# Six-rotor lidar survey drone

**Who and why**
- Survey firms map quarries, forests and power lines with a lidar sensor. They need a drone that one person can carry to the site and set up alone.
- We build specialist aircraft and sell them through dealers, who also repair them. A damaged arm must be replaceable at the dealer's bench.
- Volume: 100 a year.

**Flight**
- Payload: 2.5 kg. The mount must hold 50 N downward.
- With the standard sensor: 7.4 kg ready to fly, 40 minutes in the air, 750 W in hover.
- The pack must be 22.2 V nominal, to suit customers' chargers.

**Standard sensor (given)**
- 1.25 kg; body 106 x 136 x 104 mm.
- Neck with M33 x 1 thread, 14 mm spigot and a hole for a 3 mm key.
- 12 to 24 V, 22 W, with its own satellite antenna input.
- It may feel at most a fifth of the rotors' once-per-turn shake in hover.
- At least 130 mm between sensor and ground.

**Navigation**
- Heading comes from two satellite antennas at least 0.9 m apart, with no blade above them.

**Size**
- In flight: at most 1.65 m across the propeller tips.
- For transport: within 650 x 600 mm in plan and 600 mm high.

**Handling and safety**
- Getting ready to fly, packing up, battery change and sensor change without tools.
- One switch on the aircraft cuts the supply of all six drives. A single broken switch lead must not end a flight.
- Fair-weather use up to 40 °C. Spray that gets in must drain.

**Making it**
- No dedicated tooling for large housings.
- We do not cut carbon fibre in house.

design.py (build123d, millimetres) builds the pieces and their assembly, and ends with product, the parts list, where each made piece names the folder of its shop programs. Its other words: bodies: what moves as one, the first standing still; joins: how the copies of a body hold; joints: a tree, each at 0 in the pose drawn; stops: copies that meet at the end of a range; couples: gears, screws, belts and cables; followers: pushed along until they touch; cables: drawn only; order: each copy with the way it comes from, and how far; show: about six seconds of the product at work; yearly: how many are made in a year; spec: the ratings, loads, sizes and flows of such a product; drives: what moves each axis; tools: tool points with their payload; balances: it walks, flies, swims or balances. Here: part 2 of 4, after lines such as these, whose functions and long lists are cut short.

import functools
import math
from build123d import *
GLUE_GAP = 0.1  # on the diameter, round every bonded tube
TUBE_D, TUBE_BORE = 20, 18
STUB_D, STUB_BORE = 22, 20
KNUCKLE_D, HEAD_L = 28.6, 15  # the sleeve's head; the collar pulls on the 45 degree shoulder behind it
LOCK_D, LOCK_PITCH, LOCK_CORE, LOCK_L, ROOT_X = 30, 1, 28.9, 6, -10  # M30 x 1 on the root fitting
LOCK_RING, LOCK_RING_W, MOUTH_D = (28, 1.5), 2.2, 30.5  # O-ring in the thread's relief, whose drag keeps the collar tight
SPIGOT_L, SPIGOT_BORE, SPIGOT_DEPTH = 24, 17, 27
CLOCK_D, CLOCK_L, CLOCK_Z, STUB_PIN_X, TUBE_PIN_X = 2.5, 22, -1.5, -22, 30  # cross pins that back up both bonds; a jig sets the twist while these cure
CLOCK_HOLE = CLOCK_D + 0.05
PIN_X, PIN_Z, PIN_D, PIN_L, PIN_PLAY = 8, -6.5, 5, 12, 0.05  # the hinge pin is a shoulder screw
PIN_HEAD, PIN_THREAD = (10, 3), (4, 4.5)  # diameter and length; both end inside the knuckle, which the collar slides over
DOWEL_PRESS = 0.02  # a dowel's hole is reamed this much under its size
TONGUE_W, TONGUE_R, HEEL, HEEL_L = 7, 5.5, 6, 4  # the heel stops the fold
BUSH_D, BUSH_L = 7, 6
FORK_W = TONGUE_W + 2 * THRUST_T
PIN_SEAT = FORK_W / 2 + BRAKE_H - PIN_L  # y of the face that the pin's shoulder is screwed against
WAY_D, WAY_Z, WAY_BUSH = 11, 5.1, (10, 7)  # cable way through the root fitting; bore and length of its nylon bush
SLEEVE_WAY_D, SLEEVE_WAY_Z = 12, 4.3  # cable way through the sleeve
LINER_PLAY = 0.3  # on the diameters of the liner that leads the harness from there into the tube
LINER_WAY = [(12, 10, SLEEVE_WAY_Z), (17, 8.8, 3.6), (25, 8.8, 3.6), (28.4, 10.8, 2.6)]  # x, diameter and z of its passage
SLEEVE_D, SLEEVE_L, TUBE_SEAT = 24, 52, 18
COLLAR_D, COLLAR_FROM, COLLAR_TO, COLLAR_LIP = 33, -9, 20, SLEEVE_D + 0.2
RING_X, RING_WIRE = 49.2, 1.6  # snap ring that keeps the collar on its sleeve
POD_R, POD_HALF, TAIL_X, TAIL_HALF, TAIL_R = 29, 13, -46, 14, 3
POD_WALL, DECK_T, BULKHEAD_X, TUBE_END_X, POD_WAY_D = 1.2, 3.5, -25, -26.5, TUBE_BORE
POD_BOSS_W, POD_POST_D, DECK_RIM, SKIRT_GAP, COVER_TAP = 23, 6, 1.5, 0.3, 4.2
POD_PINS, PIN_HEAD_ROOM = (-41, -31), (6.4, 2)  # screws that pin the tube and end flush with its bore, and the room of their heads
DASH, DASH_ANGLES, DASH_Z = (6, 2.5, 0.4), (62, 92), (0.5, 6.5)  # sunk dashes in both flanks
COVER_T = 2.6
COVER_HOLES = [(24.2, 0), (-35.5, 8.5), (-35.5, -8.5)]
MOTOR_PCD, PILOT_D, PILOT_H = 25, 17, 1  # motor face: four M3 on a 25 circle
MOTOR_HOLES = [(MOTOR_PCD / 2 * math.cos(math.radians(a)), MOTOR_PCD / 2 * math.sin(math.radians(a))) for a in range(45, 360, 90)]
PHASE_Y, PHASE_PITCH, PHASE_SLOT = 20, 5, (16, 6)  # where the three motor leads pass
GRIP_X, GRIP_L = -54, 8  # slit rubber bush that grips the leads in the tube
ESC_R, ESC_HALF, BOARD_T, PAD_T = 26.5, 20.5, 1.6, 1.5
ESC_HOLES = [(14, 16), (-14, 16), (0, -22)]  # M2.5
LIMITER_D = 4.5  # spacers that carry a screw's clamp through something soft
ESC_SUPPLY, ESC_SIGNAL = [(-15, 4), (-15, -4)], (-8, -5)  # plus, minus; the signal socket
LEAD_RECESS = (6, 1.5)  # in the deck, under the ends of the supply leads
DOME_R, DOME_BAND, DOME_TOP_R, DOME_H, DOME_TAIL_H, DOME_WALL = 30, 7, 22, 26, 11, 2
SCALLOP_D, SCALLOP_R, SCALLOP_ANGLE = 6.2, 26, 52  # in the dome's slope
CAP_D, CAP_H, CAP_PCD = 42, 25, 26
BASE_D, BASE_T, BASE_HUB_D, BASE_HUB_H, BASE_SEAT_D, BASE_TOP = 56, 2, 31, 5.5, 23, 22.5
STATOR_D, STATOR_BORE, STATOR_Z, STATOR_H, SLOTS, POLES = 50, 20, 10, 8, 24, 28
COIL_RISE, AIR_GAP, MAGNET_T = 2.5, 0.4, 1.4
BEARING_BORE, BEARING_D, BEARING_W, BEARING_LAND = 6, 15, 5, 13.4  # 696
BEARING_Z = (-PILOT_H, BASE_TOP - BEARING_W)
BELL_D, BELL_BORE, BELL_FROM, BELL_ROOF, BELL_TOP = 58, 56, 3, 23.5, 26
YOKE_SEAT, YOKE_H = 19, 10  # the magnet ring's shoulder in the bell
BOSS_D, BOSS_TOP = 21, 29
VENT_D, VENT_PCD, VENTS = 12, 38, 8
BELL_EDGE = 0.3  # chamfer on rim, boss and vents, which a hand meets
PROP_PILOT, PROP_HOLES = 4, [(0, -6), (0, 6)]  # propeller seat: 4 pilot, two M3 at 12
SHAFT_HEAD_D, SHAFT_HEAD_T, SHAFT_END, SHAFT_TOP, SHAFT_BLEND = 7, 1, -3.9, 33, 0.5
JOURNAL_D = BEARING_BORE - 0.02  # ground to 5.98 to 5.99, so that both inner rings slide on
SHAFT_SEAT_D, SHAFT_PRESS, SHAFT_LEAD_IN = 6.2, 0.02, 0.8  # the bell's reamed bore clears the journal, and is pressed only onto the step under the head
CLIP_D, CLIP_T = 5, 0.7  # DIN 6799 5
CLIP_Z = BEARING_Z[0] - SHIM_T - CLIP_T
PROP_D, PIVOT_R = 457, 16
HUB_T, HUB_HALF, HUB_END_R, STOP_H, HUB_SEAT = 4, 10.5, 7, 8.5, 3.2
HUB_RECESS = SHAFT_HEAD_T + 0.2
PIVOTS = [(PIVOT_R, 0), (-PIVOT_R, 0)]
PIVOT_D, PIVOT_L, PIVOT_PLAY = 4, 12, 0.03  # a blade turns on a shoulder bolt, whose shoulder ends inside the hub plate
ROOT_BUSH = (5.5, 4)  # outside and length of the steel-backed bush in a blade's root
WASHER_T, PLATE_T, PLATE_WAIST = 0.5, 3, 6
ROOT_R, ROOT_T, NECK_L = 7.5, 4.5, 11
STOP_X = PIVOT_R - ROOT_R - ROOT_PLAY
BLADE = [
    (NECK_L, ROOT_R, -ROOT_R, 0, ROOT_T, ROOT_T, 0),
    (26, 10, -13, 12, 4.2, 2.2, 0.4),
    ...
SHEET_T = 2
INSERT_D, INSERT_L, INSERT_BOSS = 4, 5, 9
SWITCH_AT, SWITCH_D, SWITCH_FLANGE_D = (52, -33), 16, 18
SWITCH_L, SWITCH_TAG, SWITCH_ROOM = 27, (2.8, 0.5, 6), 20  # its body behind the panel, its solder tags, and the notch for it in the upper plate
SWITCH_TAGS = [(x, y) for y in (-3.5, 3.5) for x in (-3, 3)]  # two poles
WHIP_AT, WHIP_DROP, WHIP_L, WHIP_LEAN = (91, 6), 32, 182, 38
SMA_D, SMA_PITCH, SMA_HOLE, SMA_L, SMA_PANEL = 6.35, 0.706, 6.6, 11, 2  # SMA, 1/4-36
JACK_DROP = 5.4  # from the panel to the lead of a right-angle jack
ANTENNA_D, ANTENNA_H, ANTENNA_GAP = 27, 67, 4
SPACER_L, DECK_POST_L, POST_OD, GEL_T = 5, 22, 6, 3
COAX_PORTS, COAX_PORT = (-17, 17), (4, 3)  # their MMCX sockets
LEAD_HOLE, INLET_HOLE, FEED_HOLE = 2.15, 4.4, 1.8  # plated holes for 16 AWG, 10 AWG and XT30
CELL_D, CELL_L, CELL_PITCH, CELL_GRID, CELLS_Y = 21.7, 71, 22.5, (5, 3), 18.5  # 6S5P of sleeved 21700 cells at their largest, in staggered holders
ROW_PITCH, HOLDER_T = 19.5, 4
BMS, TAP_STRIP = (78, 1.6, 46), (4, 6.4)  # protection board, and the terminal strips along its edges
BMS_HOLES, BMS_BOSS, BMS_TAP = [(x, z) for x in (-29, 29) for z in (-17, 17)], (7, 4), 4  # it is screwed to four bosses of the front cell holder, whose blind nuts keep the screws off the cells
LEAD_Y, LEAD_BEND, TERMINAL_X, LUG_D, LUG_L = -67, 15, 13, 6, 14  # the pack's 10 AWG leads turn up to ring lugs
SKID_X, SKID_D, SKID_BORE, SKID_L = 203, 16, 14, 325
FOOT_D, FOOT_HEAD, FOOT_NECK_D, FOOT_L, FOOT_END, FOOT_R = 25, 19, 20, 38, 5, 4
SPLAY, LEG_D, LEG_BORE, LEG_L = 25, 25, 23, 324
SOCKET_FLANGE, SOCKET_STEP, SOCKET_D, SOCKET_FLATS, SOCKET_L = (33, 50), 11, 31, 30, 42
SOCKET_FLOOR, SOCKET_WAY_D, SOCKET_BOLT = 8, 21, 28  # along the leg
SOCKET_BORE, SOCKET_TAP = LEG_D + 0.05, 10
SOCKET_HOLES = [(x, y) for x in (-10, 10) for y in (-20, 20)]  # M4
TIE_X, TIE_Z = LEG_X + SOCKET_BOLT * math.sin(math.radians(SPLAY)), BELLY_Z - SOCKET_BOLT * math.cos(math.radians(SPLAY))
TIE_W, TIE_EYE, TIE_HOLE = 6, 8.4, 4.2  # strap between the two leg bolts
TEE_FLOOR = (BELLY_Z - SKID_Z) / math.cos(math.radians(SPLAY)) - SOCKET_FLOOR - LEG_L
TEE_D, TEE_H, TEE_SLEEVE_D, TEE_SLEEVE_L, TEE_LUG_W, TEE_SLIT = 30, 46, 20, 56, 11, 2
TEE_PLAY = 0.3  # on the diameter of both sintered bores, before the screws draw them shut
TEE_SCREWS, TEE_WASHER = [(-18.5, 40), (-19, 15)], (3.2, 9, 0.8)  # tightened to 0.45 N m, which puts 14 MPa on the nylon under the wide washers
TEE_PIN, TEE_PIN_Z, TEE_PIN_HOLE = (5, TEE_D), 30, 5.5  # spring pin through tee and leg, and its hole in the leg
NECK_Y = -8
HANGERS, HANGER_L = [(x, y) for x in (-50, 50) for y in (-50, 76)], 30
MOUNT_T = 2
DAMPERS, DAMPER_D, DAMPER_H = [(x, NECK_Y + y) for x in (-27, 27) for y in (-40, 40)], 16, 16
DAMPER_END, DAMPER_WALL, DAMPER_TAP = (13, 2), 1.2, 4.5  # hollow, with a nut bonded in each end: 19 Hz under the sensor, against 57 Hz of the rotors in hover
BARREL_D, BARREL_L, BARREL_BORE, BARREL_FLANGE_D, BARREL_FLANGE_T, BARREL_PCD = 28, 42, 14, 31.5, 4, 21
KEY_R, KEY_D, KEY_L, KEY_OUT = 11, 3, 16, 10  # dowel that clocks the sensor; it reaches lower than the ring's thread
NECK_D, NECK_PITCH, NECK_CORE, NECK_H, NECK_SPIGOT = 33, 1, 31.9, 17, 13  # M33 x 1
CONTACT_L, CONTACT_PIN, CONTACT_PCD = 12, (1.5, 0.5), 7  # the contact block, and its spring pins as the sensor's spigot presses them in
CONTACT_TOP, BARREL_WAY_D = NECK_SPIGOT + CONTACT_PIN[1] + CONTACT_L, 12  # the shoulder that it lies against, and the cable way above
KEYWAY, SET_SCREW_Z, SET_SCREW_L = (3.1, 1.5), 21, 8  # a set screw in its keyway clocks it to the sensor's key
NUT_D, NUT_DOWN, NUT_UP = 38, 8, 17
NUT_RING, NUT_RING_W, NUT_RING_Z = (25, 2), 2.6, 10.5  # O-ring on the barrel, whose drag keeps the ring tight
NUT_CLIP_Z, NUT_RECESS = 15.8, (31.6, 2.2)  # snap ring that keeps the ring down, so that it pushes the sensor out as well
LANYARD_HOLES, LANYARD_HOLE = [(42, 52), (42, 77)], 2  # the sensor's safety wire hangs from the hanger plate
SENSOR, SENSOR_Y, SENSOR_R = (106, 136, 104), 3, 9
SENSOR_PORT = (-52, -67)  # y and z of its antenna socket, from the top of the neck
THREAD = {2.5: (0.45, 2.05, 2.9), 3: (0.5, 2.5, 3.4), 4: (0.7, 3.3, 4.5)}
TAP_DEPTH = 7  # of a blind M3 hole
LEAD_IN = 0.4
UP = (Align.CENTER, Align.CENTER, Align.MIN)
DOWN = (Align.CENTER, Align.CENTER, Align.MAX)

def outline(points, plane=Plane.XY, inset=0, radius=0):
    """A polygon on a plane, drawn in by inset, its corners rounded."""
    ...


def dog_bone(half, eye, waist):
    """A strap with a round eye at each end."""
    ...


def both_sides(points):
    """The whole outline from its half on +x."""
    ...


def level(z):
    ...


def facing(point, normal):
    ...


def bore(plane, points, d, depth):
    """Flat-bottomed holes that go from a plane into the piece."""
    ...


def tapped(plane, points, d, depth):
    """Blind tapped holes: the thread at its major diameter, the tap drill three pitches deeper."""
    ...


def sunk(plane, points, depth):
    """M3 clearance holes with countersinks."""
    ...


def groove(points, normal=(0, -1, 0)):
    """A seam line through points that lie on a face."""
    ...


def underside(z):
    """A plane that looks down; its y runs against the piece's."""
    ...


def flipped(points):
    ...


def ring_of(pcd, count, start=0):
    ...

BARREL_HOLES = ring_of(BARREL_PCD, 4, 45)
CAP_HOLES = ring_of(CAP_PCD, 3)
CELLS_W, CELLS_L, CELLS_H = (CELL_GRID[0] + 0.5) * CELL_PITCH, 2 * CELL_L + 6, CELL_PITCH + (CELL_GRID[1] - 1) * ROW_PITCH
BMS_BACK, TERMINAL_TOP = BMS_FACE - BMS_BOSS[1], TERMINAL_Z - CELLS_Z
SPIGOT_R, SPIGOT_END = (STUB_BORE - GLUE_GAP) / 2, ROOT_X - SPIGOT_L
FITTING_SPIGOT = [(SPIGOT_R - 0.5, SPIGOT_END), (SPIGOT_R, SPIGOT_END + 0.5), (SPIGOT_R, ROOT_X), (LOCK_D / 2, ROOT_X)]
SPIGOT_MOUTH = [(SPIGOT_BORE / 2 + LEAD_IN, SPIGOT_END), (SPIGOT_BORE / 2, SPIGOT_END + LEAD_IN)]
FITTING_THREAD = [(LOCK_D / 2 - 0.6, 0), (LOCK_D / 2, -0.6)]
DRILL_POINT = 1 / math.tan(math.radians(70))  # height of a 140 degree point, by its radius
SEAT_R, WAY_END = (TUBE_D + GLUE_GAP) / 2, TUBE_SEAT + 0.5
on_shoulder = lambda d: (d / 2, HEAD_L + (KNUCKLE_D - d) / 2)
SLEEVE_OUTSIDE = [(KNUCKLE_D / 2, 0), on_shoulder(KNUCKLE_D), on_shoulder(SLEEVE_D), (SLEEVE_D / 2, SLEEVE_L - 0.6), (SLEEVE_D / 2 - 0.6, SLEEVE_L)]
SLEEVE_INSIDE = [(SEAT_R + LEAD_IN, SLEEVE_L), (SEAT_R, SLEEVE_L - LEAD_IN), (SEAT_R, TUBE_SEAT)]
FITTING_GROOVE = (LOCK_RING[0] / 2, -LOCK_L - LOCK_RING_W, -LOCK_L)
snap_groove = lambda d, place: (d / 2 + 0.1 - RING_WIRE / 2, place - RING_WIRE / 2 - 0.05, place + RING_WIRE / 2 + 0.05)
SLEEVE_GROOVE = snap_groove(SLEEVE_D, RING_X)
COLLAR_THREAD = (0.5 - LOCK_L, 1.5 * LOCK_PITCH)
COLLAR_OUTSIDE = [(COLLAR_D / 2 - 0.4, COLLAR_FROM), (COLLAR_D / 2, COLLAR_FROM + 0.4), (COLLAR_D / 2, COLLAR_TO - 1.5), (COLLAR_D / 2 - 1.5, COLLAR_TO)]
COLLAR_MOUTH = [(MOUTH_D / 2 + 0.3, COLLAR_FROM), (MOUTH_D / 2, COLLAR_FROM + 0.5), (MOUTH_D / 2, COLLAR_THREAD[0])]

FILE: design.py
COLLAR_SEAT = [on_shoulder(LOCK_CORE), on_shoulder(COLLAR_LIP), (COLLAR_LIP / 2, COLLAR_TO)]


def about_x(profile):
    return outline([(x, r) for r, x in profile])


def about_z(profile):
    return outline(profile, Plane.XZ)


def ring_groove(r, start, end):
    return [(r, start), (2 * r, start), (2 * r, end), (r, end)]


def cable_way(d, z, normal, depth):
    """The hinge's cable way, from a butt face; its mouth is chamfered."""
    with Locations(facing((0, 0, z), normal)):
        CounterSinkHole(d / 2, d / 2 + LEAD_IN, depth, counter_sink_angle=90)


def tongue_profile():
    """Side view of the hinge's tongue: round about the pin, with the heel that the sleeve stops on."""
    with BuildSketch(Plane.XZ) as sketch:
        with BuildLine():
            Polyline((PIN_X, PIN_Z - TONGUE_R), (HEEL_L, PIN_Z - HEEL), (0, PIN_Z - HEEL), (0, PIN_Z + TONGUE_R), (PIN_X, PIN_Z + TONGUE_R))
            ThreePointArc((PIN_X, PIN_Z + TONGUE_R), (PIN_X + TONGUE_R, PIN_Z), (PIN_X, PIN_Z - TONGUE_R))
        make_face()
    return sketch.sketch


def make_root_fitting():
    """Bonded and pinned into the stub: the collar's thread, and the tongue of the hinge."""
    floor = SPIGOT_END + SPIGOT_DEPTH
    with BuildPart() as part:
        revolve(about_x([*FITTING_SPIGOT, *FITTING_THREAD[::-1], (0, 0), (0, floor + DRILL_POINT * SPIGOT_BORE / 2), (SPIGOT_BORE / 2, floor), *SPIGOT_MOUTH[::-1]]), Axis.X)
        revolve(about_x(ring_groove(*FITTING_GROOVE)), Axis.X, mode=Mode.SUBTRACT)
        cable_way(WAY_D, WAY_Z, (1, 0, 0), 1 - floor)
        with Locations(facing((floor - 1, 0, WAY_Z), (-1, 0, 0))):
            Cone(WAY_D / 2, 0, DRILL_POINT * WAY_D / 2, align=UP, mode=Mode.SUBTRACT)
        extrude(tongue_profile(), TONGUE_W / 2, both=True)
        bore(Plane.XZ.offset(TONGUE_W), [(PIN_X, PIN_Z)], BUSH_D, 2 * TONGUE_W)
        bore(Plane.XZ.offset(STUB_D), [(STUB_PIN_X, CLOCK_Z)], CLOCK_HOLE, 2 * STUB_D)
    return part.part


def make_arm_sleeve():
    """Bonded and pinned over the arm tube: the fork of the hinge, and the shoulder that the collar pulls on."""
    pin = facing((PIN_X, KNUCKLE_D / 2, PIN_Z), (0, 1, 0))
    with BuildPart() as part:
        revolve(about_x([*SLEEVE_OUTSIDE, *SLEEVE_INSIDE, (0, TUBE_SEAT), (0, 0)]), Axis.X)
        revolve(about_x(ring_groove(*SLEEVE_GROOVE)), Axis.X, mode=Mode.SUBTRACT)
        cable_way(SLEEVE_WAY_D, SLEEVE_WAY_Z, (-1, 0, 0), WAY_END)
        with Locations((0, 0, SLEEVE_WAY_Z)):
            Box(PIN_X + HEEL, FORK_W, KNUCKLE_D, align=(Align.MIN, Align.CENTER, Align.MAX), mode=Mode.SUBTRACT)
        # The cheeks are rounded about the pin, so that they swing past the root
        with BuildSketch(Plane.XZ):
            with Locations((PIN_X, PIN_Z)):
                Rectangle(PIN_X + 1, PIN_X + 1, align=(Align.MAX, Align.MAX))
                Circle(PIN_X, mode=Mode.SUBTRACT)
        extrude(amount=KNUCKLE_D, both=True, mode=Mode.SUBTRACT)
        # One cheek guides the pin's head, the other takes its shoulder and its thread
        bore(pin, [(0, 0)], PIN_HEAD[0] + PIN_PLAY, KNUCKLE_D / 2)
        bore(pin, [(0, 0)], PIN_D + PIN_PLAY, KNUCKLE_D / 2 - PIN_SEAT)
        bore(pin, [(0, 0)], PIN_THREAD[0], KNUCKLE_D)
        bore(Plane.XZ.offset(SLEEVE_D), [(TUBE_PIN_X, CLOCK_Z)], CLOCK_HOLE, 2 * SLEEVE_D)
    return part.part


def make_tube_liner():
    """Covers the cut end of the arm tube, and funnels the harness over the cross pin in both directions; its offset nose clocks it in the sleeve."""
    start, end = LINER_WAY[0][0], LINER_WAY[-1][0]
    round_at = lambda x, z: Plane.YZ.offset(x).shift_origin((x, 0, z))
    with BuildPart() as part:
        with BuildSketch(round_at(start, SLEEVE_WAY_Z)):
            Circle((SLEEVE_WAY_D - LINER_PLAY) / 2)
        extrude(amount=TUBE_SEAT - start)
        with BuildSketch(round_at(TUBE_SEAT, 0)):
            Circle((TUBE_BORE - LINER_PLAY) / 2)
        extrude(amount=end - TUBE_SEAT)
        for x, d, z in LINER_WAY:
            with BuildSketch(round_at(x, z)):
                Circle(d / 2)
        loft(ruled=True, mode=Mode.SUBTRACT)
    return part.part


def make_lock_collar():
    """Union nut: screwed onto the root fitting, it draws the sleeve's butt face against it; six turns back it slides clear."""
    start, end = COLLAR_THREAD
    with BuildPart() as part:
        revolve(about_x([*COLLAR_OUTSIDE, *COLLAR_SEAT[::-1], (LOCK_CORE / 2, end), (LOCK_D / 2, end), (LOCK_D / 2, start + (MOUTH_D - LOCK_D) / 2), *COLLAR_MOUTH[::-1]]), Axis.X)
    return part.part


def pod_plan(z=0):
    """A round with a tail that runs out toward the tube."""
    touch = math.atan2(TAIL_HALF, TAIL_X) - math.acos(POD_R / math.hypot(TAIL_X, TAIL_HALF))
    x, y = POD_R * math.cos(touch), POD_R * math.sin(touch)
    with BuildSketch(level(z)) as sketch:
        with BuildLine():
            Polyline((x, y), (TAIL_X, TAIL_HALF), (TAIL_X, -TAIL_HALF), (x, -y))
            ThreePointArc((x, -y), (POD_R, 0), (x, y))
        make_face()
        fillet(sketch.vertices().group_by(Axis.X)[0], TAIL_R)
    return sketch.sketch


def pod_core(z=0):
    """The tube's boss, and the post that the front of the cover is screwed to."""
    with BuildSketch(level(z)) as sketch:
        with Locations((TAIL_X, 0)):
            Rectangle(BULKHEAD_X - TAIL_X, POD_BOSS_W, align=(Align.MIN, Align.CENTER))
        with Locations(COVER_HOLES[0]):
            Circle(POD_POST_D / 2)
    return sketch.sketch


def pod_pad(z=0):
    """The thick middle of the deck; its edge centres the cover's skirt."""
    with BuildSketch(level(z)) as sketch:
        Circle(POD_R - POD_WALL - SKIRT_GAP)
        Rectangle(-TAIL_X, POD_BOSS_W, align=(Align.MAX, Align.CENTER))
        fillet([v for v in sketch.vertices() if TAIL_X + 1 < v.X < 0], 4.2)
    return sketch.sketch


def make_motor_pod():
    """Socket for the arm tube, deck for the motor, and the heat sink of the speed controller."""
    floor = POD_HALF - DECK_T
    with BuildPart() as part:
        extrude(pod_plan(POD_HALF), -DECK_RIM)
        extrude(pod_pad(POD_HALF), -DECK_T)
        extrude(pod_core(-POD_HALF), POD_HALF + floor)
        tail = facing((TAIL_X, 0, 0), (-1, 0, 0))
        with Locations(tail):
            CounterSinkHole((TUBE_D + GLUE_GAP) / 2, (TUBE_D + GLUE_GAP) / 2 + LEAD_IN, TUBE_END_X - TAIL_X, counter_sink_angle=90)
        bore(tail, [(0, 0)], POD_WAY_D, BULKHEAD_X - TAIL_X + 1)
        bore(level(POD_HALF), [(0, 0)], PILOT_D + 0.05, DECK_T)
        bore(level(POD_HALF), ESC_HOLES, 2.5, DECK_T)
        with BuildSketch(level(POD_HALF)):
            with Locations((0, PHASE_Y)):
                SlotOverall(*PHASE_SLOT)
        extrude(amount=-DECK_T, mode=Mode.SUBTRACT)
        sunk(underside(floor), MOTOR_HOLES, DECK_T)
        bore(underside(floor), ESC_SUPPLY, *LEAD_RECESS)
        bore(underside(-POD_HALF), COVER_HOLES, 3, COVER_TAP)
        bore(underside(-POD_HALF), COVER_HOLES, THREAD[3][1], COVER_TAP + 2 * THREAD[3][0])
        bore(underside(-POD_HALF), [(x, 0) for x in POD_PINS], 3, POD_HALF)
    return part.part


def pod_skirt():
    """The wall of a pod hangs on its cover and ends just short of the deck's rim, where water runs out."""
    with BuildSketch() as sketch:
        add(pod_plan())
        offset(pod_plan(), -POD_WALL, mode=Mode.SUBTRACT)
        Rectangle(-2 * TAIL_X, POD_BOSS_W + 2 * SKIRT_GAP, align=(Align.MAX, Align.CENTER), mode=Mode.SUBTRACT)
    return sketch.sketch


SKIRT_H = 2 * POD_HALF - DECK_RIM - SKIRT_GAP


def flank_dashes():
    for angle in DASH_ANGLES:
        with Locations(*[Rot(0, 0, side * angle) * Pos(POD_R, 0, -POD_HALF - z) for side in (1, -1) for z in DASH_Z]):
            Box(2 * DASH[2], *DASH[:2], mode=Mode.SUBTRACT)


def make_pod_cover():
    with BuildPart() as part:
        extrude(pod_plan(), COVER_T)
        chamfer(part.edges().group_by(Axis.Z)[-1], 0.8)
        extrude(pod_skirt(), -SKIRT_H)
        Cylinder(20, COVER_T - 1.4, align=UP, mode=Mode.SUBTRACT)
        flank_dashes()
        sunk(level(COVER_T), COVER_HOLES, COVER_T)
        bore(level(COVER_T), [(x, 0) for x in POD_PINS], PIN_HEAD_ROOM[0], COVER_T)
        bore(level(COVER_T), [(0, 0)], 2, COVER_T)  # drain
    return part.part


def make_antenna_dome():
    """Closes a side pod from above and carries its GNSS antenna."""
    scallops = [(SCALLOP_R * math.cos(math.radians(SCALLOP_ANGLE)), side * SCALLOP_R * math.sin(math.radians(SCALLOP_ANGLE))) for side in (1, -1)]
    with BuildPart() as part:
        revolve(about_z([(0, 0), (DOME_R, 0), (DOME_R, DOME_BAND), (DOME_TOP_R, DOME_H - 2), (DOME_TOP_R - 0.5, DOME_H), (0, DOME_H)]), Axis.Z)
        with BuildPart() as tail:
            extrude(pod_plan(), DOME_TAIL_H)
            chamfer(tail.edges().group_by(Axis.Z)[-1], 2.5)
            split(bisect_by=Plane.YZ.offset(-14), keep=Keep.BOTTOM)
        # Saddle over the tube
        with BuildSketch(level(-2.5)):
            with Locations((TAIL_X - 11.3, 0)):
                RectangleRounded(22, 14, 3)
        extrude(amount=5)
        with Locations((TAIL_X, 0, 0)):
            Box(8, 8, 2.5, align=UP)
        extrude(pod_skirt(), -SKIRT_H)
        with BuildPart(mode=Mode.SUBTRACT):
            inner = POD_R - DOME_WALL
            revolve(about_z([(0, 0), (inner, 0), (inner, DOME_BAND + 1), (DOME_TOP_R - DOME_WALL, DOME_H - 2.5), (0, DOME_H - 2.5)]), Axis.Z)
            bore(level(DOME_H), COVER_HOLES[:1] + scallops, INSERT_BOSS, DOME_H)
        flank_dashes()
        bore(level(DOME_H), scallops, SCALLOP_D, DOME_H - DOME_BAND - 2)
        bore(underside(0), [(x, 0) for x in POD_PINS], *PIN_HEAD_ROOM)
        bore(level(DOME_H), COVER_HOLES, 6.2, DOME_H - COVER_T)
        bore(level(DOME_H), COVER_HOLES, THREAD[3][2], DOME_H)
        bore(level(DOME_H), CAP_HOLES, THREAD[2.5][2], 3)
        bore(level(DOME_H), [(0, 0)], 8, 3)
    return part.part


def make_speed_controller():
    """Bare board; its parts stand on top, and its back lies on the thermal pad."""
    with BuildPart() as part:
        with BuildSketch():
            Circle(ESC_R)
            Rectangle(2 * ESC_HALF, 2 * ESC_R + 2, mode=Mode.INTERSECT)
        extrude(amount=BOARD_T)
        bore(level(BOARD_T), flipped(ESC_HOLES), 2.7, BOARD_T)
        bore(level(BOARD_T), flipped(ESC_SUPPLY + [(x, PHASE_Y) for x in (-PHASE_PITCH, 0, PHASE_PITCH)]), LEAD_HOLE, BOARD_T)
    return part.part


# ================================================================ motors
BASE_OUTSIDE = [(PILOT_D / 2 - 0.2, -PILOT_H), (PILOT_D / 2, 0.2 - PILOT_H), (PILOT_D / 2, 0), (BASE_D / 2, 0), (BASE_D / 2, BASE_T), (BASE_HUB_D / 2, BASE_T), (BASE_HUB_D / 2, BASE_HUB_H),
                (BASE_SEAT_D / 2 - 0.8, BASE_HUB_H), (BASE_SEAT_D / 2 - 0.8, STATOR_Z), (STATOR_BORE / 2 - 0.02, STATOR_Z), (STATOR_BORE / 2 - 0.02, BASE_TOP - 0.5), (STATOR_BORE / 2 - 0.5, BASE_TOP)]
HOUSING_R = (BEARING_D - 0.014) / 2  # N7
BASE_INSIDE = [(HOUSING_R + 0.3, BASE_TOP), (HOUSING_R, BASE_TOP - 0.3), (HOUSING_R, BEARING_Z[1]), (BEARING_LAND / 2, BEARING_Z[1]),
               (BEARING_LAND / 2, BEARING_Z[0] + BEARING_W), (HOUSING_R, BEARING_Z[0] + BEARING_W), (HOUSING_R, 0.2 - PILOT_H), (HOUSING_R + 0.2, -PILOT_H)]
BELL_RIM = [(BELL_D / 2 - BELL_EDGE, BELL_FROM), (BELL_D / 2, BELL_FROM + BELL_EDGE)]
BELL_OUTSIDE = [(BELL_D / 2, BELL_TOP - 1.2), (BELL_D / 2 - 1.2, BELL_TOP), (BOSS_D / 2, BELL_TOP), (BOSS_D / 2, BOSS_TOP - BELL_EDGE), (BOSS_D / 2 - BELL_EDGE, BOSS_TOP)]
BELL_INSIDE = [(BELL_BORE / 2 - 0.6, BELL_ROOF), (BELL_BORE / 2 - 0.6, YOKE_SEAT), (BELL_BORE / 2, YOKE_SEAT), (BELL_BORE / 2, BELL_FROM + BELL_EDGE), (BELL_BORE / 2 + BELL_EDGE, BELL_FROM)]
SHAFT_TIP = (JOURNAL_D / 2 - 0.3, SHAFT_END)
SHAFT_GROUND = [(JOURNAL_D / 2, SHAFT_END + 0.3), (JOURNAL_D / 2, BELL_ROOF), *[((SHAFT_SEAT_D + SHAFT_PRESS) / 2, z) for z in (BELL_ROOF + SHAFT_LEAD_IN, BOSS_TOP)]]
SHAFT_HEAD = [(SHAFT_HEAD_D / 2, BOSS_TOP), (SHAFT_HEAD_D / 2, BOSS_TOP + SHAFT_HEAD_T),
              (PROP_PILOT / 2 - 0.02 + SHAFT_BLEND, BOSS_TOP + SHAFT_HEAD_T), (PROP_PILOT / 2 - 0.02, BOSS_TOP + SHAFT_HEAD_T + SHAFT_BLEND),
              (PROP_PILOT / 2 - 0.02, SHAFT_TOP - 0.3), (PROP_PILOT / 2 - 0.3, SHAFT_TOP)]


def make_motor_base():
    """Bearing tube and stator seat."""
    with BuildPart() as part:
        revolve(about_z(BASE_OUTSIDE + BASE_INSIDE), Axis.Z)
        bore(level(BASE_HUB_H), MOTOR_HOLES, 3, BASE_HUB_H)
        with BuildSketch(level(BASE_T)):
            with Locations((0, PHASE_Y)):
                SlotOverall(*PHASE_SLOT)
        extrude(amount=-BASE_T, mode=Mode.SUBTRACT)
    return part.part


def make_motor_bell():
    """Carries the magnet ring and drives the propeller through two screws. With ring and shaft in place it is balanced to G 6.3 by putty under the ring"""
    hole = SHAFT_SEAT_D / 2
    with BuildPart() as part:
        revolve(about_z([*BELL_RIM, *BELL_OUTSIDE, (hole, BOSS_TOP), (hole, BELL_ROOF), *BELL_INSIDE]), Axis.Z)
        with Locations(level(BELL_TOP)), Locations(*ring_of(VENT_PCD, VENTS)):
            CounterSinkHole(VENT_D / 2, VENT_D / 2 + BELL_EDGE, BELL_TOP - BELL_ROOF, counter_sink_angle=90)
        bore(level(BOSS_TOP), PROP_HOLES, 3, BOSS_TOP - BELL_ROOF)
    return part.part


def make_motor_shaft():
    """Stepped: the journal slides through bell and bearings, and only the seat is pressed. Its head holds the bell against the thrust, the clip holds it in the bearings."""
    with BuildPart() as part:
        revolve(about_z([(0, SHAFT_END), SHAFT_TIP, *SHAFT_GROUND, *SHAFT_HEAD, (0, SHAFT_TOP)]), Axis.Z)
        revolve(about_z([(CLIP_D / 2, CLIP_Z), (BEARING_BORE, CLIP_Z), (BEARING_BORE, CLIP_Z + CLIP_T + 0.05), (CLIP_D / 2, CLIP_Z + CLIP_T + 0.05)]), Axis.Z, mode=Mode.SUBTRACT)
    return part.part


def make_stator():
    """Laminated star with a coil on each tooth."""
    with BuildPart() as part:
        with BuildSketch(level(STATOR_Z)):
            Circle(STATOR_D / 2)
            Circle(STATOR_D / 2 - 1.2, mode=Mode.SUBTRACT)
            with PolarLocations(STATOR_D / 2, SLOTS, 180 / SLOTS):
                Rectangle(4, 1.4, mode=Mode.SUBTRACT)
            with PolarLocations(19, SLOTS):
                Rectangle(11, 1.8)
            Circle(14.5)
            Circle(STATOR_BORE / 2, mode=Mode.SUBTRACT)
        extrude(amount=STATOR_H)
        with Locations((0, 0, STATOR_Z + STATOR_H / 2)), PolarLocations(19.3, SLOTS):
            Box(8, 3.7, STATOR_H + 2 * COIL_RISE)
    return part.part


def make_magnet_ring():
    inner = STATOR_D / 2 + AIR_GAP
    with BuildPart() as part:
        with BuildSketch(level(YOKE_SEAT)):
            Circle(BELL_BORE / 2 - 0.02)
            Circle(inner + MAGNET_T, mode=Mode.SUBTRACT)
            with PolarLocations(inner, POLES):
                Rectangle(MAGNET_T + 0.2, 4.4, align=(Align.MIN, Align.CENTER))
        extrude(amount=-YOKE_H)
    return part.part


# ================================================================ propellers
def hub_plan():
    with BuildSketch() as sketch:
        SlotCenterToCenter(2 * PIVOT_R, 2 * HUB_END_R)
        Rectangle(2 * STOP_X, 2 * HUB_HALF)
        fillet([v for v in sketch.vertices() if abs(abs(v.X) - STOP_X) < 0.01 and abs(v.Y) > HUB_END_R + 1], 1)
        fillet([v for v in sketch.vertices() if abs(abs(v.X) - STOP_X) < 0.01 and abs(v.Y) < HUB_END_R + 1], 2.2)
    return sketch.sketch


def make_propeller_hub():
    """The lower jaw of both blade roots, reamed for their bolts, and between them the block that stops the folded blades."""
    with BuildPart() as part:
        extrude(hub_plan(), HUB_T)
        with BuildSketch():
            RectangleRounded(2 * STOP_X, 2 * HUB_HALF, 1)
        extrude(amount=STOP_H)
        with Locations(underside(0)), Locations(*PIVOTS):
            CounterSinkHole(PIVOT_D / 2, PIVOT_D / 2 + LEAD_IN, HUB_T, counter_sink_angle=90)
        bore(level(STOP_H), PROP_HOLES, 6, STOP_H - HUB_SEAT)
        bore(level(STOP_H), PROP_HOLES, 3.2, STOP_H)
        bore(level(STOP_H), [(0, 0)], PROP_PILOT, STOP_H)
        bore(underside(0), [(0, 0)], SHAFT_HEAD_D + 0.2, HUB_RECESS)
        with Locations(underside(HUB_RECESS)):
            CounterSinkHole(PROP_PILOT / 2, PROP_PILOT / 2 + LEAD_IN, 1, counter_sink_angle=90)
    return part.part


def plate_plan():
    return dog_bone(PIVOT_R, 2 * HUB_END_R, PLATE_WAIST)


def make_hub_plate():
    """The upper jaw. It slides on the bolts' shoulders, so that the lock nuts clamp the roots, and ties the bolts against the blades' pull; the hub screws pass beside its waist."""
    with BuildPart() as part:
        extrude(plate_plan(), PLATE_T)
        bore(level(PLATE_T), PIVOTS, PIVOT_D, PLATE_T)
    return part.part


def blade_line(row, side):
    """Points from the leading to the trailing edge: side 1 the back of the blade, -1 its face, 0 the camber line."""
    x, lead, trail, pitch, thick, land, camber = row
    points = []
    for t in (0, 0.08, 0.2, 0.35, 0.55, 0.78, 1):
        y = lead + (trail - lead) * t
        full = t**0.6 * (1 - t) / 0.347
        points.append(Vector(x, y, y * math.tan(math.radians(pitch)) + 4 * camber * t * (1 - t) + side * (land + (thick - land) * full) / 2))
    return points


def blade_section(row):
    back, face = blade_line(row, 1), blade_line(row, -1)
    steps = list(range(len(back)))
    return Face(Wire([Edge.make_spline(back, parameters=steps), Edge.make_line(back[-1], face[-1]), Edge.make_spline(face[::-1], parameters=steps), Edge.make_line(face[0], back[0])]))


def make_left_blade():
    """18 x 6.1 inch carbon folding blade that turns anticlockwise, seen from above; it is sold in balanced pairs."""
    with BuildPart() as part:
        loft([blade_section(row) for row in BLADE])
        with BuildSketch():
            Circle(ROOT_R)
            Rectangle(NECK_L, 2 * ROOT_R, align=(Align.MIN, Align.CENTER))
            Circle((ROOT_BUSH[0] + GLUE_GAP / 2) / 2, mode=Mode.SUBTRACT)
        extrude(amount=ROOT_T / 2, both=True)
    return part.part


def make_right_blade():
    """The same blade for a rotor that turns clockwise."""
    blade = make_left_blade()
    with BuildPart() as part:
        mirror(blade, about=Plane.XZ)
    return part.part


# ================================================================ landing gear
LEG_PLANE = Plane(origin=(0, 0, 0), x_dir=(math.cos(math.radians(SPLAY)), 0, math.sin(math.radians(SPLAY))), z_dir=(math.sin(math.radians(SPLAY)), 0, -math.cos(math.radians(SPLAY))))


def socket_boss():
    with BuildSketch() as sketch:
        Circle(SOCKET_D / 2)
        Rectangle(2 * SOCKET_D, SOCKET_FLATS, mode=Mode.INTERSECT)
    return sketch.sketch


def socket_flange():
    with BuildSketch() as sketch:
        RectangleRounded(*SOCKET_FLANGE, 4)
    return sketch.sketch

def make_leg_socket():
    """z runs down the leg; the slanted face of its flange lies under the belly plate."""
    with BuildPart() as part:
        extrude(socket_flange(), SOCKET_STEP, both=True)
        extrude(socket_boss(), SOCKET_L)
        split(bisect_by=LEG_PLANE, keep=Keep.BOTTOM)
        with Locations(level(SOCKET_L)):
            CounterSinkHole(SOCKET_BORE / 2, SOCKET_BORE / 2 + LEAD_IN, SOCKET_L - SOCKET_FLOOR, counter_sink_angle=90)
        bore(level(SOCKET_L), [(0, 0)], SOCKET_WAY_D, 2 * SOCKET_L)
        bore(LEG_PLANE, SOCKET_HOLES, 4, SOCKET_TAP)
        bore(LEG_PLANE, SOCKET_HOLES, THREAD[4][1], 2 * SOCKET_TAP + 2)
        bore(Plane.XZ.offset(SOCKET_D), [(0, SOCKET_BOLT)], 4.1, 2 * SOCKET_D)
    return part.part


def make_leg_tie():
    """Keeps the legs from spreading, so that a landing does not bend the belly plate."""
    with BuildPart() as part:
        extrude(dog_bone(TIE_X, TIE_EYE, TIE_W), SHEET_T)
        bore(level(SHEET_T), [(TIE_X, 0), (-TIE_X, 0)], TIE_HOLE, SHEET_T)
    return part.part


def make_skid_tee():
    """Slit along its front, so that two screws draw it shut on leg and skid; a cross pin keeps it from turning on the leg or coming off."""
    with BuildPart() as part:
        revolve(about_z([(0, 0), (TEE_SLEEVE_D / 2, 0), (TEE_D / 2, TEE_FLOOR - 1), (TEE_D / 2, TEE_H - 1), (TEE_D / 2 - 1, TEE_H), (0, TEE_H)]), Axis.Z)
        Cylinder(TEE_SLEEVE_D / 2 + 0.3, TEE_SLEEVE_L, rotation=(90, 0, 0))
        with BuildSketch(Plane.YZ):
            Polygon(*both_sides([(TEE_SLEEVE_L / 2 - 1, 6), (TEE_SLEEVE_L / 2 - 1, 10), (TEE_D / 2 - 2, 28)]), align=None)
        extrude(amount=3, both=True)
        with BuildSketch(Plane.YZ):
            for y, z in TEE_SCREWS:
                SlotCenterPoint((y + 4, z), (y, z), TEE_WASHER[1])
        extrude(amount=TEE_LUG_W / 2, both=True)
        with Locations(level(TEE_H)):
            CounterSinkHole((LEG_D + TEE_PLAY) / 2, LEG_D / 2 + 0.8, TEE_H - TEE_FLOOR, counter_sink_angle=90)
        with Locations(*[facing((0, side * TEE_SLEEVE_L / 2, 0), (0, side, 0)) for side in (1, -1)]):
            CounterSinkHole((SKID_D + TEE_PLAY) / 2, SKID_D / 2 + 0.8, TEE_SLEEVE_L / 2 + 1, counter_sink_angle=90)
        with Locations((0, 6, 0)):
            Box(TEE_SLIT, TEE_SLEEVE_L, TEE_H, align=(Align.CENTER, Align.MAX, Align.MIN), mode=Mode.SUBTRACT)
        bore(Plane.YZ.offset(TEE_LUG_W / 2), TEE_SCREWS, THREAD[3][2], TEE_LUG_W)
        for side in (1, -1):
            for y, z in TEE_SCREWS:
                bore(facing((side * TEE_D, y, z), (side, 0, 0)), [(0, 0)], TEE_WASHER[1] + 0.6, TEE_D - TEE_LUG_W / 2)
        bore(Plane.YZ.offset(TEE_D), [(0, TEE_PIN_Z)], TEE_PIN[0], 2 * TEE_D)
    return part.part


FOOT_PROFILE = [(0, 0), (FOOT_D / 2 - 0.3, 0), (FOOT_D / 2, FOOT_HEAD - 2), (FOOT_NECK_D / 2 + 0.7, FOOT_HEAD + 1), (FOOT_NECK_D / 2 - 0.7, FOOT_L),
                (SKID_D / 2 + 0.3, FOOT_L), (SKID_D / 2 - 0.3, FOOT_L - 1.5), (SKID_D / 2 - 0.3, FOOT_END), (0, FOOT_END)]


def make_skid_cap():
    """Stretched over the end of a skid."""
    with BuildPart() as part:
        revolve(about_z(FOOT_PROFILE), Axis.Z)
        fillet(part.edges().group_by(Axis.Z)[0], FOOT_R)
    return part.part


# ================================================================ payload mount
def make_hanger_plate():
    """Hangs under the belly; the dampers stand on it."""
    (_, front), (x, rear) = HANGERS[0], HANGERS[-1]
    with BuildPart() as part:
        with BuildSketch():
            add(outline(both_sides([(x + 6, front - 8), (x + 6, front + 10), (40, -22), (40, 36), (x + 6, rear - 12), (x + 6, rear + 6)]), radius=5))
            with Locations((0, NECK_Y)):
                Circle(BARREL_D / 2 + 6, mode=Mode.SUBTRACT)
            with Locations((0, 58)):
                RectangleRounded(56, 24, 6, mode=Mode.SUBTRACT)
        extrude(amount=MOUNT_T)
        bore(level(MOUNT_T), HANGERS + DAMPERS, THREAD[3][2], MOUNT_T)
        bore(level(MOUNT_T), LANYARD_HOLES, LANYARD_HOLE, MOUNT_T)
    return part.part


def make_isolator_plate():
    """Floats on the dampers and carries the coupling."""
    x, y = DAMPERS[-1][0], DAMPERS[-1][1] - NECK_Y
    with BuildPart() as part:
        with BuildSketch():
            add(outline(both_sides([(x + 7, -y - 7), (x + 7, 7 - y), (24, -16), (24, 16), (x + 7, y - 7), (x + 7, y + 7)]), radius=5))
            Circle(BARREL_BORE / 2 - 1, mode=Mode.SUBTRACT)
        extrude(amount=MOUNT_T)
        bore(level(MOUNT_T), BARREL_HOLES + [(x, y - NECK_Y) for x, y in DAMPERS], THREAD[3][2], MOUNT_T)
    return part.part


BARREL_OUTSIDE = [(BARREL_FLANGE_D / 2 - 0.3, 0), (BARREL_FLANGE_D / 2, 0.3), (BARREL_FLANGE_D / 2, BARREL_FLANGE_T), (BARREL_D / 2, BARREL_FLANGE_T), (BARREL_D / 2, BARREL_L - 0.5), (BARREL_D / 2 - 0.5, BARREL_L)]
BARREL_INSIDE = [(BARREL_BORE / 2 + 0.5, 0), (BARREL_BORE / 2, 0.5), (BARREL_BORE / 2, CONTACT_TOP), (BARREL_WAY_D / 2, CONTACT_TOP)]
BARREL_MOUTH = [(BARREL_WAY_D / 2 + 0.8, BARREL_L), (BARREL_WAY_D / 2, BARREL_L - 0.8)]
NUT_OUTSIDE = [(NUT_D / 2 - 0.8, -NUT_DOWN), (NUT_D / 2, 0.8 - NUT_DOWN), (NUT_D / 2, NUT_UP - 0.8), (NUT_D / 2 - 0.8, NUT_UP)]
BARREL_GROOVES = [(NUT_RING[0] / 2, NUT_RING_Z - NUT_RING_W / 2, NUT_RING_Z + NUT_RING_W / 2), snap_groove(BARREL_D, NUT_CLIP_Z)]
NUT_LIP = [(NECK_CORE / 2, BARREL_FLANGE_T), (BARREL_D / 2 + 0.45, BARREL_FLANGE_T), (BARREL_D / 2 + 0.15, BARREL_FLANGE_T + 0.5), (BARREL_D / 2 + 0.15, NUT_UP - NUT_RECESS[1])]
NUT_TOP = [(NUT_RECESS[0] / 2, NUT_UP), (NUT_RECESS[0] / 2, NUT_UP - NUT_RECESS[1])]


def make_coupling_barrel():
    """One bore takes the contact block and the sensor's spigot; the block's set screw stands in line with the sensor's key."""
    with BuildPart() as part:
        revolve(about_z([*BARREL_OUTSIDE, *BARREL_MOUTH, *BARREL_INSIDE[::-1]]), Axis.Z)
        for cut in BARREL_GROOVES:
            revolve(about_z(ring_groove(*cut)), Axis.Z, mode=Mode.SUBTRACT)
        tapped(level(BARREL_L), BARREL_HOLES, 3, TAP_DEPTH)
        bore(underside(0), [(KEY_R, 0)], KEY_D - DOWEL_PRESS, KEY_L - KEY_OUT)
        bore(Plane.YZ.offset(BARREL_D / 2), [(0, SET_SCREW_Z)], 3, BARREL_D / 2)
    return part.part


def make_coupling_ring():
    """Captive on the barrel; once the sensor's neck is on its key, the ring is screwed onto it by hand and draws it up."""
    with BuildPart() as part:
        revolve(about_z([*NUT_OUTSIDE, *NUT_TOP, *NUT_LIP[::-1], (NECK_CORE / 2, 1), (NECK_D / 2, 1), (NECK_D / 2, -NUT_DOWN)]), Axis.Z)
    return part.part


# ================================================================ bought units
def make_lidar_sensor():
    """Lidar, camera, inertial unit and recorder in one housing."""
    wide, long, high = SENSOR
    top, front = -NECK_H, SENSOR_Y - long / 2
    with BuildPart() as part:
        with Locations((0, SENSOR_Y, top)):
            Box(wide, long, high, align=DOWN)
        fillet(part.edges(), SENSOR_R)
        # The leaning middle frame with its grille
        with BuildPart() as band:
            with Locations((0, SENSOR_Y, top + 1)):
                Box(wide + 2, long, high + 2, align=DOWN)
            fillet(band.edges().filter_by(Axis.Y), SENSOR_R + 1)
            extrude(outline([(-28, top + 2), (-1, top + 2), (-3, top - 16), (-11, top - 21), (-20, top - high + 14), (-17, top - high - 2), (-41, top - high - 2)], Plane.YZ), wide, both=True, mode=Mode.INTERSECT)
        with BuildSketch(Plane.YZ.offset(wide / 2), Plane.YZ.offset(-wide / 2)):
            with Locations(*[(-19 - 0.75 * k, top - 25 - 7 * k) for k in range(10)]):
                Rectangle(8, 4)
            with Locations((28, top - high / 2)), GridLocations(0, 9.5, 1, 7):
                Rectangle(62, 3)
            # A broad flute above and below the ribs
            with Locations((31, top - 13), (23, top - high + 13)):
                Rectangle(64, 7)
        extrude(amount=1.2, both=True, mode=Mode.SUBTRACT)
        for side in (1, -1):
            groove([(side * (wide / 2 + 1), -25, top - SENSOR_R), (side * (wide / 2 + 1), -35.5, top - high + SENSOR_R)], (side, 0, 0))
        with Locations(*[(0, front + 10, z) for z in (top, top - high)]), GridLocations(7.5, 0, 11, 1):
            Box(3.5, 8, 5, mode=Mode.SUBTRACT)
        # Button and card door in front, lidar window and lens below
        with BuildSketch(Plane.XZ.offset(-front)):
            with Locations((0, top - 54)):
                Circle(11)
                Circle(9, mode=Mode.SUBTRACT)
            with Locations((-30, top - 77)):
                RectangleRounded(24, 32, 3)
        extrude(amount=-1, mode=Mode.SUBTRACT)
        bore(underside(top - high), [(0, -30)], 62, 2)
        bore(underside(top - high), [(0, 50)], 22, 2)
        # The antenna socket, in a collar
        port = facing((wide / 2, *SENSOR_PORT), (1, 0, 0))
        with BuildSketch(port):
            Circle(6.5)
            Circle(5, mode=Mode.SUBTRACT)
        extrude(amount=3)
        bore(port, [(0, 0)], SMA_D, 5)
        Cylinder(NECK_D / 2, NECK_H + 1, align=DOWN)
        Cylinder(BARREL_BORE / 2 - 0.05, NECK_SPIGOT, align=UP)
        bore(Plane.XY, [(KEY_R, 0)], KEY_D + 0.1, KEY_OUT + 1)
    return part.part


def make_contact_block():
    """The origin is the face of the sensor's spigot, which the four spring pins press on."""
    with BuildPart() as part:
        with BuildSketch(level(CONTACT_PIN[1])):
            Circle(BARREL_BORE / 2 - 0.02)
            with Locations((BARREL_BORE / 2, 0)):
                Rectangle(2 * KEYWAY[1], KEYWAY[0], mode=Mode.SUBTRACT)
        extrude(amount=CONTACT_L)
        with PolarLocations(CONTACT_PCD / 2, 4, 45):
            Cylinder(CONTACT_PIN[0] / 2, CONTACT_PIN[1], align=UP)
    return part.part


def make_damper():
    """A vented ball with a thin wall; its two nuts meet in a hard landing."""
    end, lid = DAMPER_END[0] / 2, DAMPER_END[1]
    with BuildPart() as part:
        for inset, mode in ((0, Mode.ADD), (DAMPER_WALL, Mode.SUBTRACT)):
            with BuildSketch(Plane.XZ):
                with BuildLine():
                    Polyline((end - inset, lid), (0, lid), (0, DAMPER_H - lid), (end - inset, DAMPER_H - lid))
                    ThreePointArc((end - inset, lid), (DAMPER_D / 2 - inset, DAMPER_H / 2), (end - inset, DAMPER_H - lid))
                make_face()
            revolve(axis=Axis.Z, mode=mode)
        for face in (underside(0), level(DAMPER_H)):
            with Locations(face):
                Cylinder(end, lid, align=DOWN)
                Cylinder(3, DAMPER_TAP + 1, align=DOWN)
            bore(face, [(0, 0)], 3, DAMPER_TAP)
        bore(Plane.XZ.offset(DAMPER_D / 2), [(0, DAMPER_H / 2)], 1, DAMPER_D / 2)
    return part.part


def make_arming_switch():
    """The origin is the face of the panel."""
    flange = SWITCH_FLANGE_D / 2
    with BuildPart() as part:
        revolve(about_z([(0, -SWITCH_L), (SWITCH_D / 2, -SWITCH_L), (SWITCH_D / 2, 0), (flange, 0), (flange, 3), (flange - 1, 4), (5.5, 4), (5.5, 6), (0, 6)]), Axis.Z)
        with Locations(level(-SWITCH_L)), Locations(*SWITCH_TAGS):
            Box(*SWITCH_TAG, align=DOWN)
    return part.part


def make_turned(*profile):
    """A bought round part, from its half section."""
    with BuildPart() as part:
        revolve(about_z(profile), Axis.Z)
    return part.part


def make_ring(inner, outer, height):
    return make_turned((inner / 2, 0), (outer / 2, 0), (outer / 2, height), (inner / 2, height))


def make_tube(outer, inner, length, *holes):
    """Roll-wrapped carbon tube along x, supplied cut and drilled. A hole is x, z, the way out, its diameter, and one wall or both."""
    with BuildPart() as part:
        revolve(about_x([(inner / 2, 0), (outer / 2, 0), (outer / 2, length), (inner / 2, length)]), Axis.X)
        for x, z, way, d, walls in holes:
            bore(facing(Vector(x, 0, z) + Vector(way) * outer, way), [(0, 0)], d, outer * walls)
    return part.part


def make_bearing_ring(inner):
    """The outer ring carries the shields and the row of balls, which lies in the inner ring's groove"""
    middle = BEARING_W / 2
    race = lambda r: [(r, middle - 0.9), (r - 0.5, middle - 0.4), (r - 0.5, middle + 0.4), (r, middle + 0.9)]
    if inner:
        return make_turned((BEARING_BORE / 2, 0), (4.45, 0), *race(4.45), (4.45, BEARING_W), (BEARING_BORE / 2, BEARING_W))
    return make_turned((4.6, 0.3), (6.4, 0.3), (6.4, 0), (BEARING_D / 2, 0), (BEARING_D / 2, BEARING_W), (6.4, BEARING_W), (6.4, BEARING_W - 0.3), (4.6, BEARING_W - 0.3), *race(4.47)[::-1])


def make_dowel(d, length):
    return make_turned((0, 0), (0.4 * d, 0), (d / 2, 0.1 * d), (d / 2, length - 0.1 * d), (0.4 * d, length), (0, length))


def make_spring_pin(d, length):
    with BuildPart() as part:
        revolve(about_z([(0.3 * d, 0), (0.44 * d, 0), (d / 2, 0.1 * d), (d / 2, length - 0.1 * d), (0.44 * d, length), (0.3 * d, length)]), Axis.Z)
        Box(d, 0.1 * d, length, align=(Align.MIN, Align.CENTER, Align.MIN), mode=Mode.SUBTRACT)
    return part.part


def make_set_screw(d, length):
    with BuildPart() as part:
        revolve(about_z([(0, -length), (0.38 * d, -length), (d / 2, 0.12 * d - length), (d / 2, 0), (0, 0)]), Axis.Z)
        with BuildSketch():
            RegularPolygon(d / 4, 6, major_radius=False)
        extrude(amount=-d, mode=Mode.SUBTRACT)
    return part.part


def make_o_ring(inner, cord):
    with BuildPart() as part:
        Torus((inner + cord) / 2, cord / 2)
    return part.part


def make_ball(d):
    with BuildPart() as part:
        Sphere(d / 2)
    return part.part


def make_shoulder_screw(d, length, head, screw):
    """The origin is the face of the shoulder; head and screw are diameter and length."""
    tip, top = -screw[1], length + head[1]
    with BuildPart() as part:
        revolve(about_z([(0, tip), (screw[0] / 2 - 0.5, tip), (screw[0] / 2, tip + 0.5), (screw[0] / 2, 0), (d / 2, 0), (d / 2, length), (head[0] / 2, length), (head[0] / 2, top), (0, top)]), Axis.Z)
        with BuildSketch(level(top)):
            RegularPolygon(0.3 * d, 6, major_radius=False)
        extrude(amount=-2, mode=Mode.SUBTRACT)
    return part.part


# head diameter, head height, key
HEADS = {("ISO4762", 2.5): (4.5, 2.5, 2), ("ISO4762", 3): (5.5, 3, 2.5), ("ISO4762", 4): (7, 4, 3), ("ISO7380", 3): (5.7, 1.65, 2), ("ISO7380", 4): (7.6, 2.2, 2.5), ("ISO10642", 3): (6.72, 1.86, 2)}


def make_screw(standard, d, length):
    head, high, key = HEADS[standard, d]
    top = 0 if standard == "ISO10642" else high
    crown = {"ISO4762": [(d / 2, 0), (head / 2, 0), (head / 2, 0.9 * high), (0.45 * head, high)],
             "ISO7380": [(d / 2, 0), (head / 2, 0), (head / 2, 0.15 * high), (0.4 * head, 0.65 * high), (0.24 * head, high)],
             "ISO10642": [(d / 2, -high), (head / 2, 0)]}[standard]
    with BuildPart() as part:
        revolve(about_z([(0, -length), (0.38 * d, -length), (d / 2, 0.12 * d - length), *crown, (0, top)]), Axis.Z)
        with BuildSketch(level(top)):
            RegularPolygon(key / 2, 6, major_radius=False)
        extrude(amount=-0.6 * high, mode=Mode.SUBTRACT)
    return part.part


def make_tapping_screw(d, head, high, length):
    with BuildPart() as part:
        revolve(about_z([(0, -length), (0.3 * d, -length), (d / 2, 0.4 * d - length), (d / 2, 0), (head / 2, 0), (head / 2, 0.6 * high), (0.35 * head, high), (0, high)]), Axis.Z)
        with Locations((0, 0, high)), PolarLocations(0, 2, angular_range=180):
            Box(0.55 * head, 0.6, high, mode=Mode.SUBTRACT)
    return part.part


def make_nut(d, flats, height, collar=0):
    with BuildPart() as part:
        with BuildSketch():
            RegularPolygon(flats / 2, 6, major_radius=False)
        extrude(amount=height)
        if collar:
            Cylinder(0.47 * flats, height + collar, align=UP)
        bore(level(height + collar), [(0, 0)], d, height + collar)
    return part.part


def make_post(length):
    """Round aluminium standoff, M3 in both ends."""
    return make_turned((1.5, 0), (POST_OD / 2, 0), (POST_OD / 2, length), (1.5, length), (1.5, length - 9), (0, length - 9), (0, 9), (1.5, 9))


def make_clip():
    with BuildPart() as part:
        Cylinder(5.5, CLIP_T, align=UP)
        Cylinder(CLIP_D / 2, CLIP_T, align=UP, mode=Mode.SUBTRACT)
        Box(6, 4.1, CLIP_T, align=(Align.MIN, Align.CENTER, Align.MIN), mode=Mode.SUBTRACT)
    return part.part


def make_snap_ring(shaft):
    with BuildPart() as part:
        Torus(shaft / 2 + 0.1, RING_WIRE / 2, rotation=(0, 90, 0))
        Box(3, 2, shaft, align=DOWN, mode=Mode.SUBTRACT)
    return part.part


def make_thermal_pad():
    with BuildPart() as part:
        with BuildSketch():
            Circle(ESC_R - 0.5)
            Rectangle(2 * ESC_HALF - 1, 2 * ESC_R, mode=Mode.INTERSECT)
            with Locations((0, PHASE_Y)):
                SlotOverall(PHASE_SLOT[0] + 1, PHASE_SLOT[1] + 1, mode=Mode.SUBTRACT)
        extrude(amount=PAD_T)
        bore(level(PAD_T), ESC_HOLES, LIMITER_D, PAD_T)
        bore(level(PAD_T), ESC_SUPPLY, 5.5, PAD_T)
        bore(level(PAD_T), [(0, 0)], 9, PAD_T)
    return part.part


def make_phase_grommet():
    """Lines the slot through motor base and deck."""
    with BuildPart() as part:
        with BuildSketch():
            SlotOverall(*PHASE_SLOT)
        extrude(amount=-BASE_T - DECK_T + 0.3)
        with BuildSketch():
            SlotOverall(PHASE_SLOT[0] + 2, PHASE_SLOT[1] + 2)
        extrude(amount=1)
        bore(level(1), [(x, 0) for x in (-PHASE_PITCH, 0, PHASE_PITCH)], 3, 8)
    return part.part


def make_strain_relief(tube_bore, lanes):
    """Grips an arm's leads, so that folding draws on their slack and not on their ends; it is slit, and clips over the finished harness."""
    with BuildPart() as part:
        Cylinder(tube_bore / 2, GRIP_L, rotation=(0, 90, 0), align=UP)
        for y, z, d in lanes:
            bore(Plane.YZ.offset(GRIP_L), [(y, z)], d, GRIP_L)
            with Locations(Location((0, y, z), (math.degrees(math.atan2(z, y)), 0, 0))):
                Box(GRIP_L, tube_bore, 0.2, align=(Align.MIN, Align.MIN, Align.CENTER), mode=Mode.SUBTRACT)
    return part.part


def make_gnss_antenna():
    with BuildPart() as part:
        Cone(CAP_D / 2, CAP_D / 2 - 0.7, CAP_H, align=UP)
        fillet(part.edges().group_by(Axis.Z)[-1], 1.5)
        Cylinder(3, 5, align=DOWN)
        bore(underside(0), CAP_HOLES, 2.5, 5)
    return part.part


def make_sma_jack():
    """Right-angle bulkhead jack; the origin is the face behind the panel, the lead leaves toward +x."""
    with BuildPart() as part:
        Cylinder(SMA_D / 2, SMA_L, align=UP)
        with BuildSketch():
            RegularPolygon(4, 6, major_radius=False)
        extrude(amount=-1.5)
        Box(5.5, 5.5, JACK_DROP + 2, align=DOWN)
        with Locations((3, 0, -JACK_DROP)):
            Cylinder(1.7, 6, rotation=(0, 90, 0))
    return part.part


def make_whip_antenna():
    """Hangs from its socket; the rod is set leaning forward on its swivel."""
    grip = SMA_L - SMA_PANEL - ANTENNA_GAP
    with BuildPart() as part:
        Cone(5, 4.5, WHIP_DROP - ANTENNA_GAP, align=DOWN)
        with Locations((0, 0, ANTENNA_GAP - WHIP_DROP)):
            Sphere(6.8)
            with Locations(Rotation(-WHIP_LEAN, 0, 0)):
                Cone(5.6, 6.5, 0.45 * WHIP_L, align=DOWN)
                with Locations((0, 0, -0.45 * WHIP_L)):
                    Cone(3.2, 5.6, 0.55 * WHIP_L, align=DOWN)
        bore(Plane.XY, [(0, 0)], SMA_D, grip)
    return part.part


def make_module(size, holes=(), ports=(), coax=()):
    """A boxed electronic unit with cooling grooves, plug sockets and tapped holes."""
    with BuildPart() as part:
        with BuildSketch():
            RectangleRounded(size[0], size[1], 3)
        extrude(amount=size[2])
        chamfer(part.edges().group_by(Axis.Z)[-1], 0.8)
        with Locations((0, 0, size[2])), GridLocations(4, 0, 7, 1):
            Box(1.6, size[1] - 12, 1.6, mode=Mode.SUBTRACT)
        for x, y in ports:
            with Locations((x, y, size[2] / 2)):
                Box(8, 4, 4.4, mode=Mode.SUBTRACT)
        for x in coax:
            with Locations(facing((x, -size[1] / 2, size[2] / 2), (0, -1, 0))):
                Cylinder(COAX_PORT[0] / 2, COAX_PORT[1], align=UP)
        if holes:
            bore(underside(0), [(x, 0) for x in holes], 3, 6)
    return part.part


def row_side(row):
    """The side on which a row of cells leaves a channel for the leads."""
    return -1 if row % 2 else 1


def make_cell_block():
    """Thirty cells in two layers end to end, welded in their holders; each row of a layer is one group."""
    rows = [(-row_side(row) * CELL_PITCH / 4, (row - 1) * ROW_PITCH) for row in range(CELL_GRID[1])]
    with BuildPart() as part:
        with BuildSketch(Plane.XZ):
            with Locations(*rows), GridLocations(CELL_PITCH, 0, CELL_GRID[0], 1):
                Circle(CELL_D / 2)
        extrude(amount=CELLS_L / 2 - 1, both=True)
        with Locations(*[(x, 0, z) for x, z in rows]), GridLocations(0, (CELLS_L - HOLDER_T) / 2, 1, 3):
            Box(CELL_GRID[0] * CELL_PITCH, HOLDER_T, CELL_PITCH)
        # Bosses with brass nuts for the protection board, and a rib behind its terminals
        with BuildSketch(Plane.XZ.offset(CELLS_L / 2)):
            with Locations(*BMS_HOLES):
                Circle(BMS_BOSS[0] / 2)
            with Locations((0, TERMINAL_TOP - 4)):
                Rectangle(2 * TERMINAL_X + 14, 3)
        extrude(amount=BMS_BOSS[1])
        bore(Plane.XZ.offset(CELLS_L / 2 + BMS_BOSS[1]), BMS_HOLES, 3, BMS_TAP)
    return part.part


def make_protection_board():
    """With its switches, a strip of terminals on each edge, the data socket, and two M4 terminals that face upward."""
    behind, hung = (Align.CENTER, Align.MAX, Align.CENTER), (Align.CENTER, Align.MAX, Align.MAX)
    with BuildPart() as part:
        Box(*BMS, align=behind)
        for z, count in ((-4, 6), (-17, 4)):
            with Locations((0, -BMS[1], z)), GridLocations(11, 0, count, 1):
                Box(9, 2.4, 10, align=behind)
        with Locations((0, -BMS[1] / 2, 0)), GridLocations(BMS[0] - TAP_STRIP[0], 0, 2, 1):
            Box(*TAP_STRIP, BMS[2])
        with Locations((0, -BMS[1], TERMINAL_TOP)):
            Box(8, 6, 6, align=hung)
            with GridLocations(2 * TERMINAL_X, 0, 2, 1):
                Box(10, BMS_BACK - BMS[1] - LEAD_Y + 4.5, 8, align=hung)
        bore(level(TERMINAL_TOP), [(s * TERMINAL_X, LEAD_Y - BMS_BACK) for s in (1, -1)], 4, 8)
        bore(Plane.XZ.offset(BMS[1]), BMS_HOLES, 3.2, BMS[1])
    return part.part


def make_ring_lug():
    """The lead leaves toward +x."""
    with BuildPart() as part:
        with BuildSketch():
            Circle(4.2)
            Rectangle(LUG_L - 6, 5, align=(Align.MIN, Align.CENTER))
            Circle(2.15, mode=Mode.SUBTRACT)
        extrude(amount=1)
        with Locations(facing((LUG_L, 0, LUG_D / 2), (1, 0, 0))):
            Cylinder(LUG_D / 2, LUG_L - 6, align=DOWN)
    return part.part
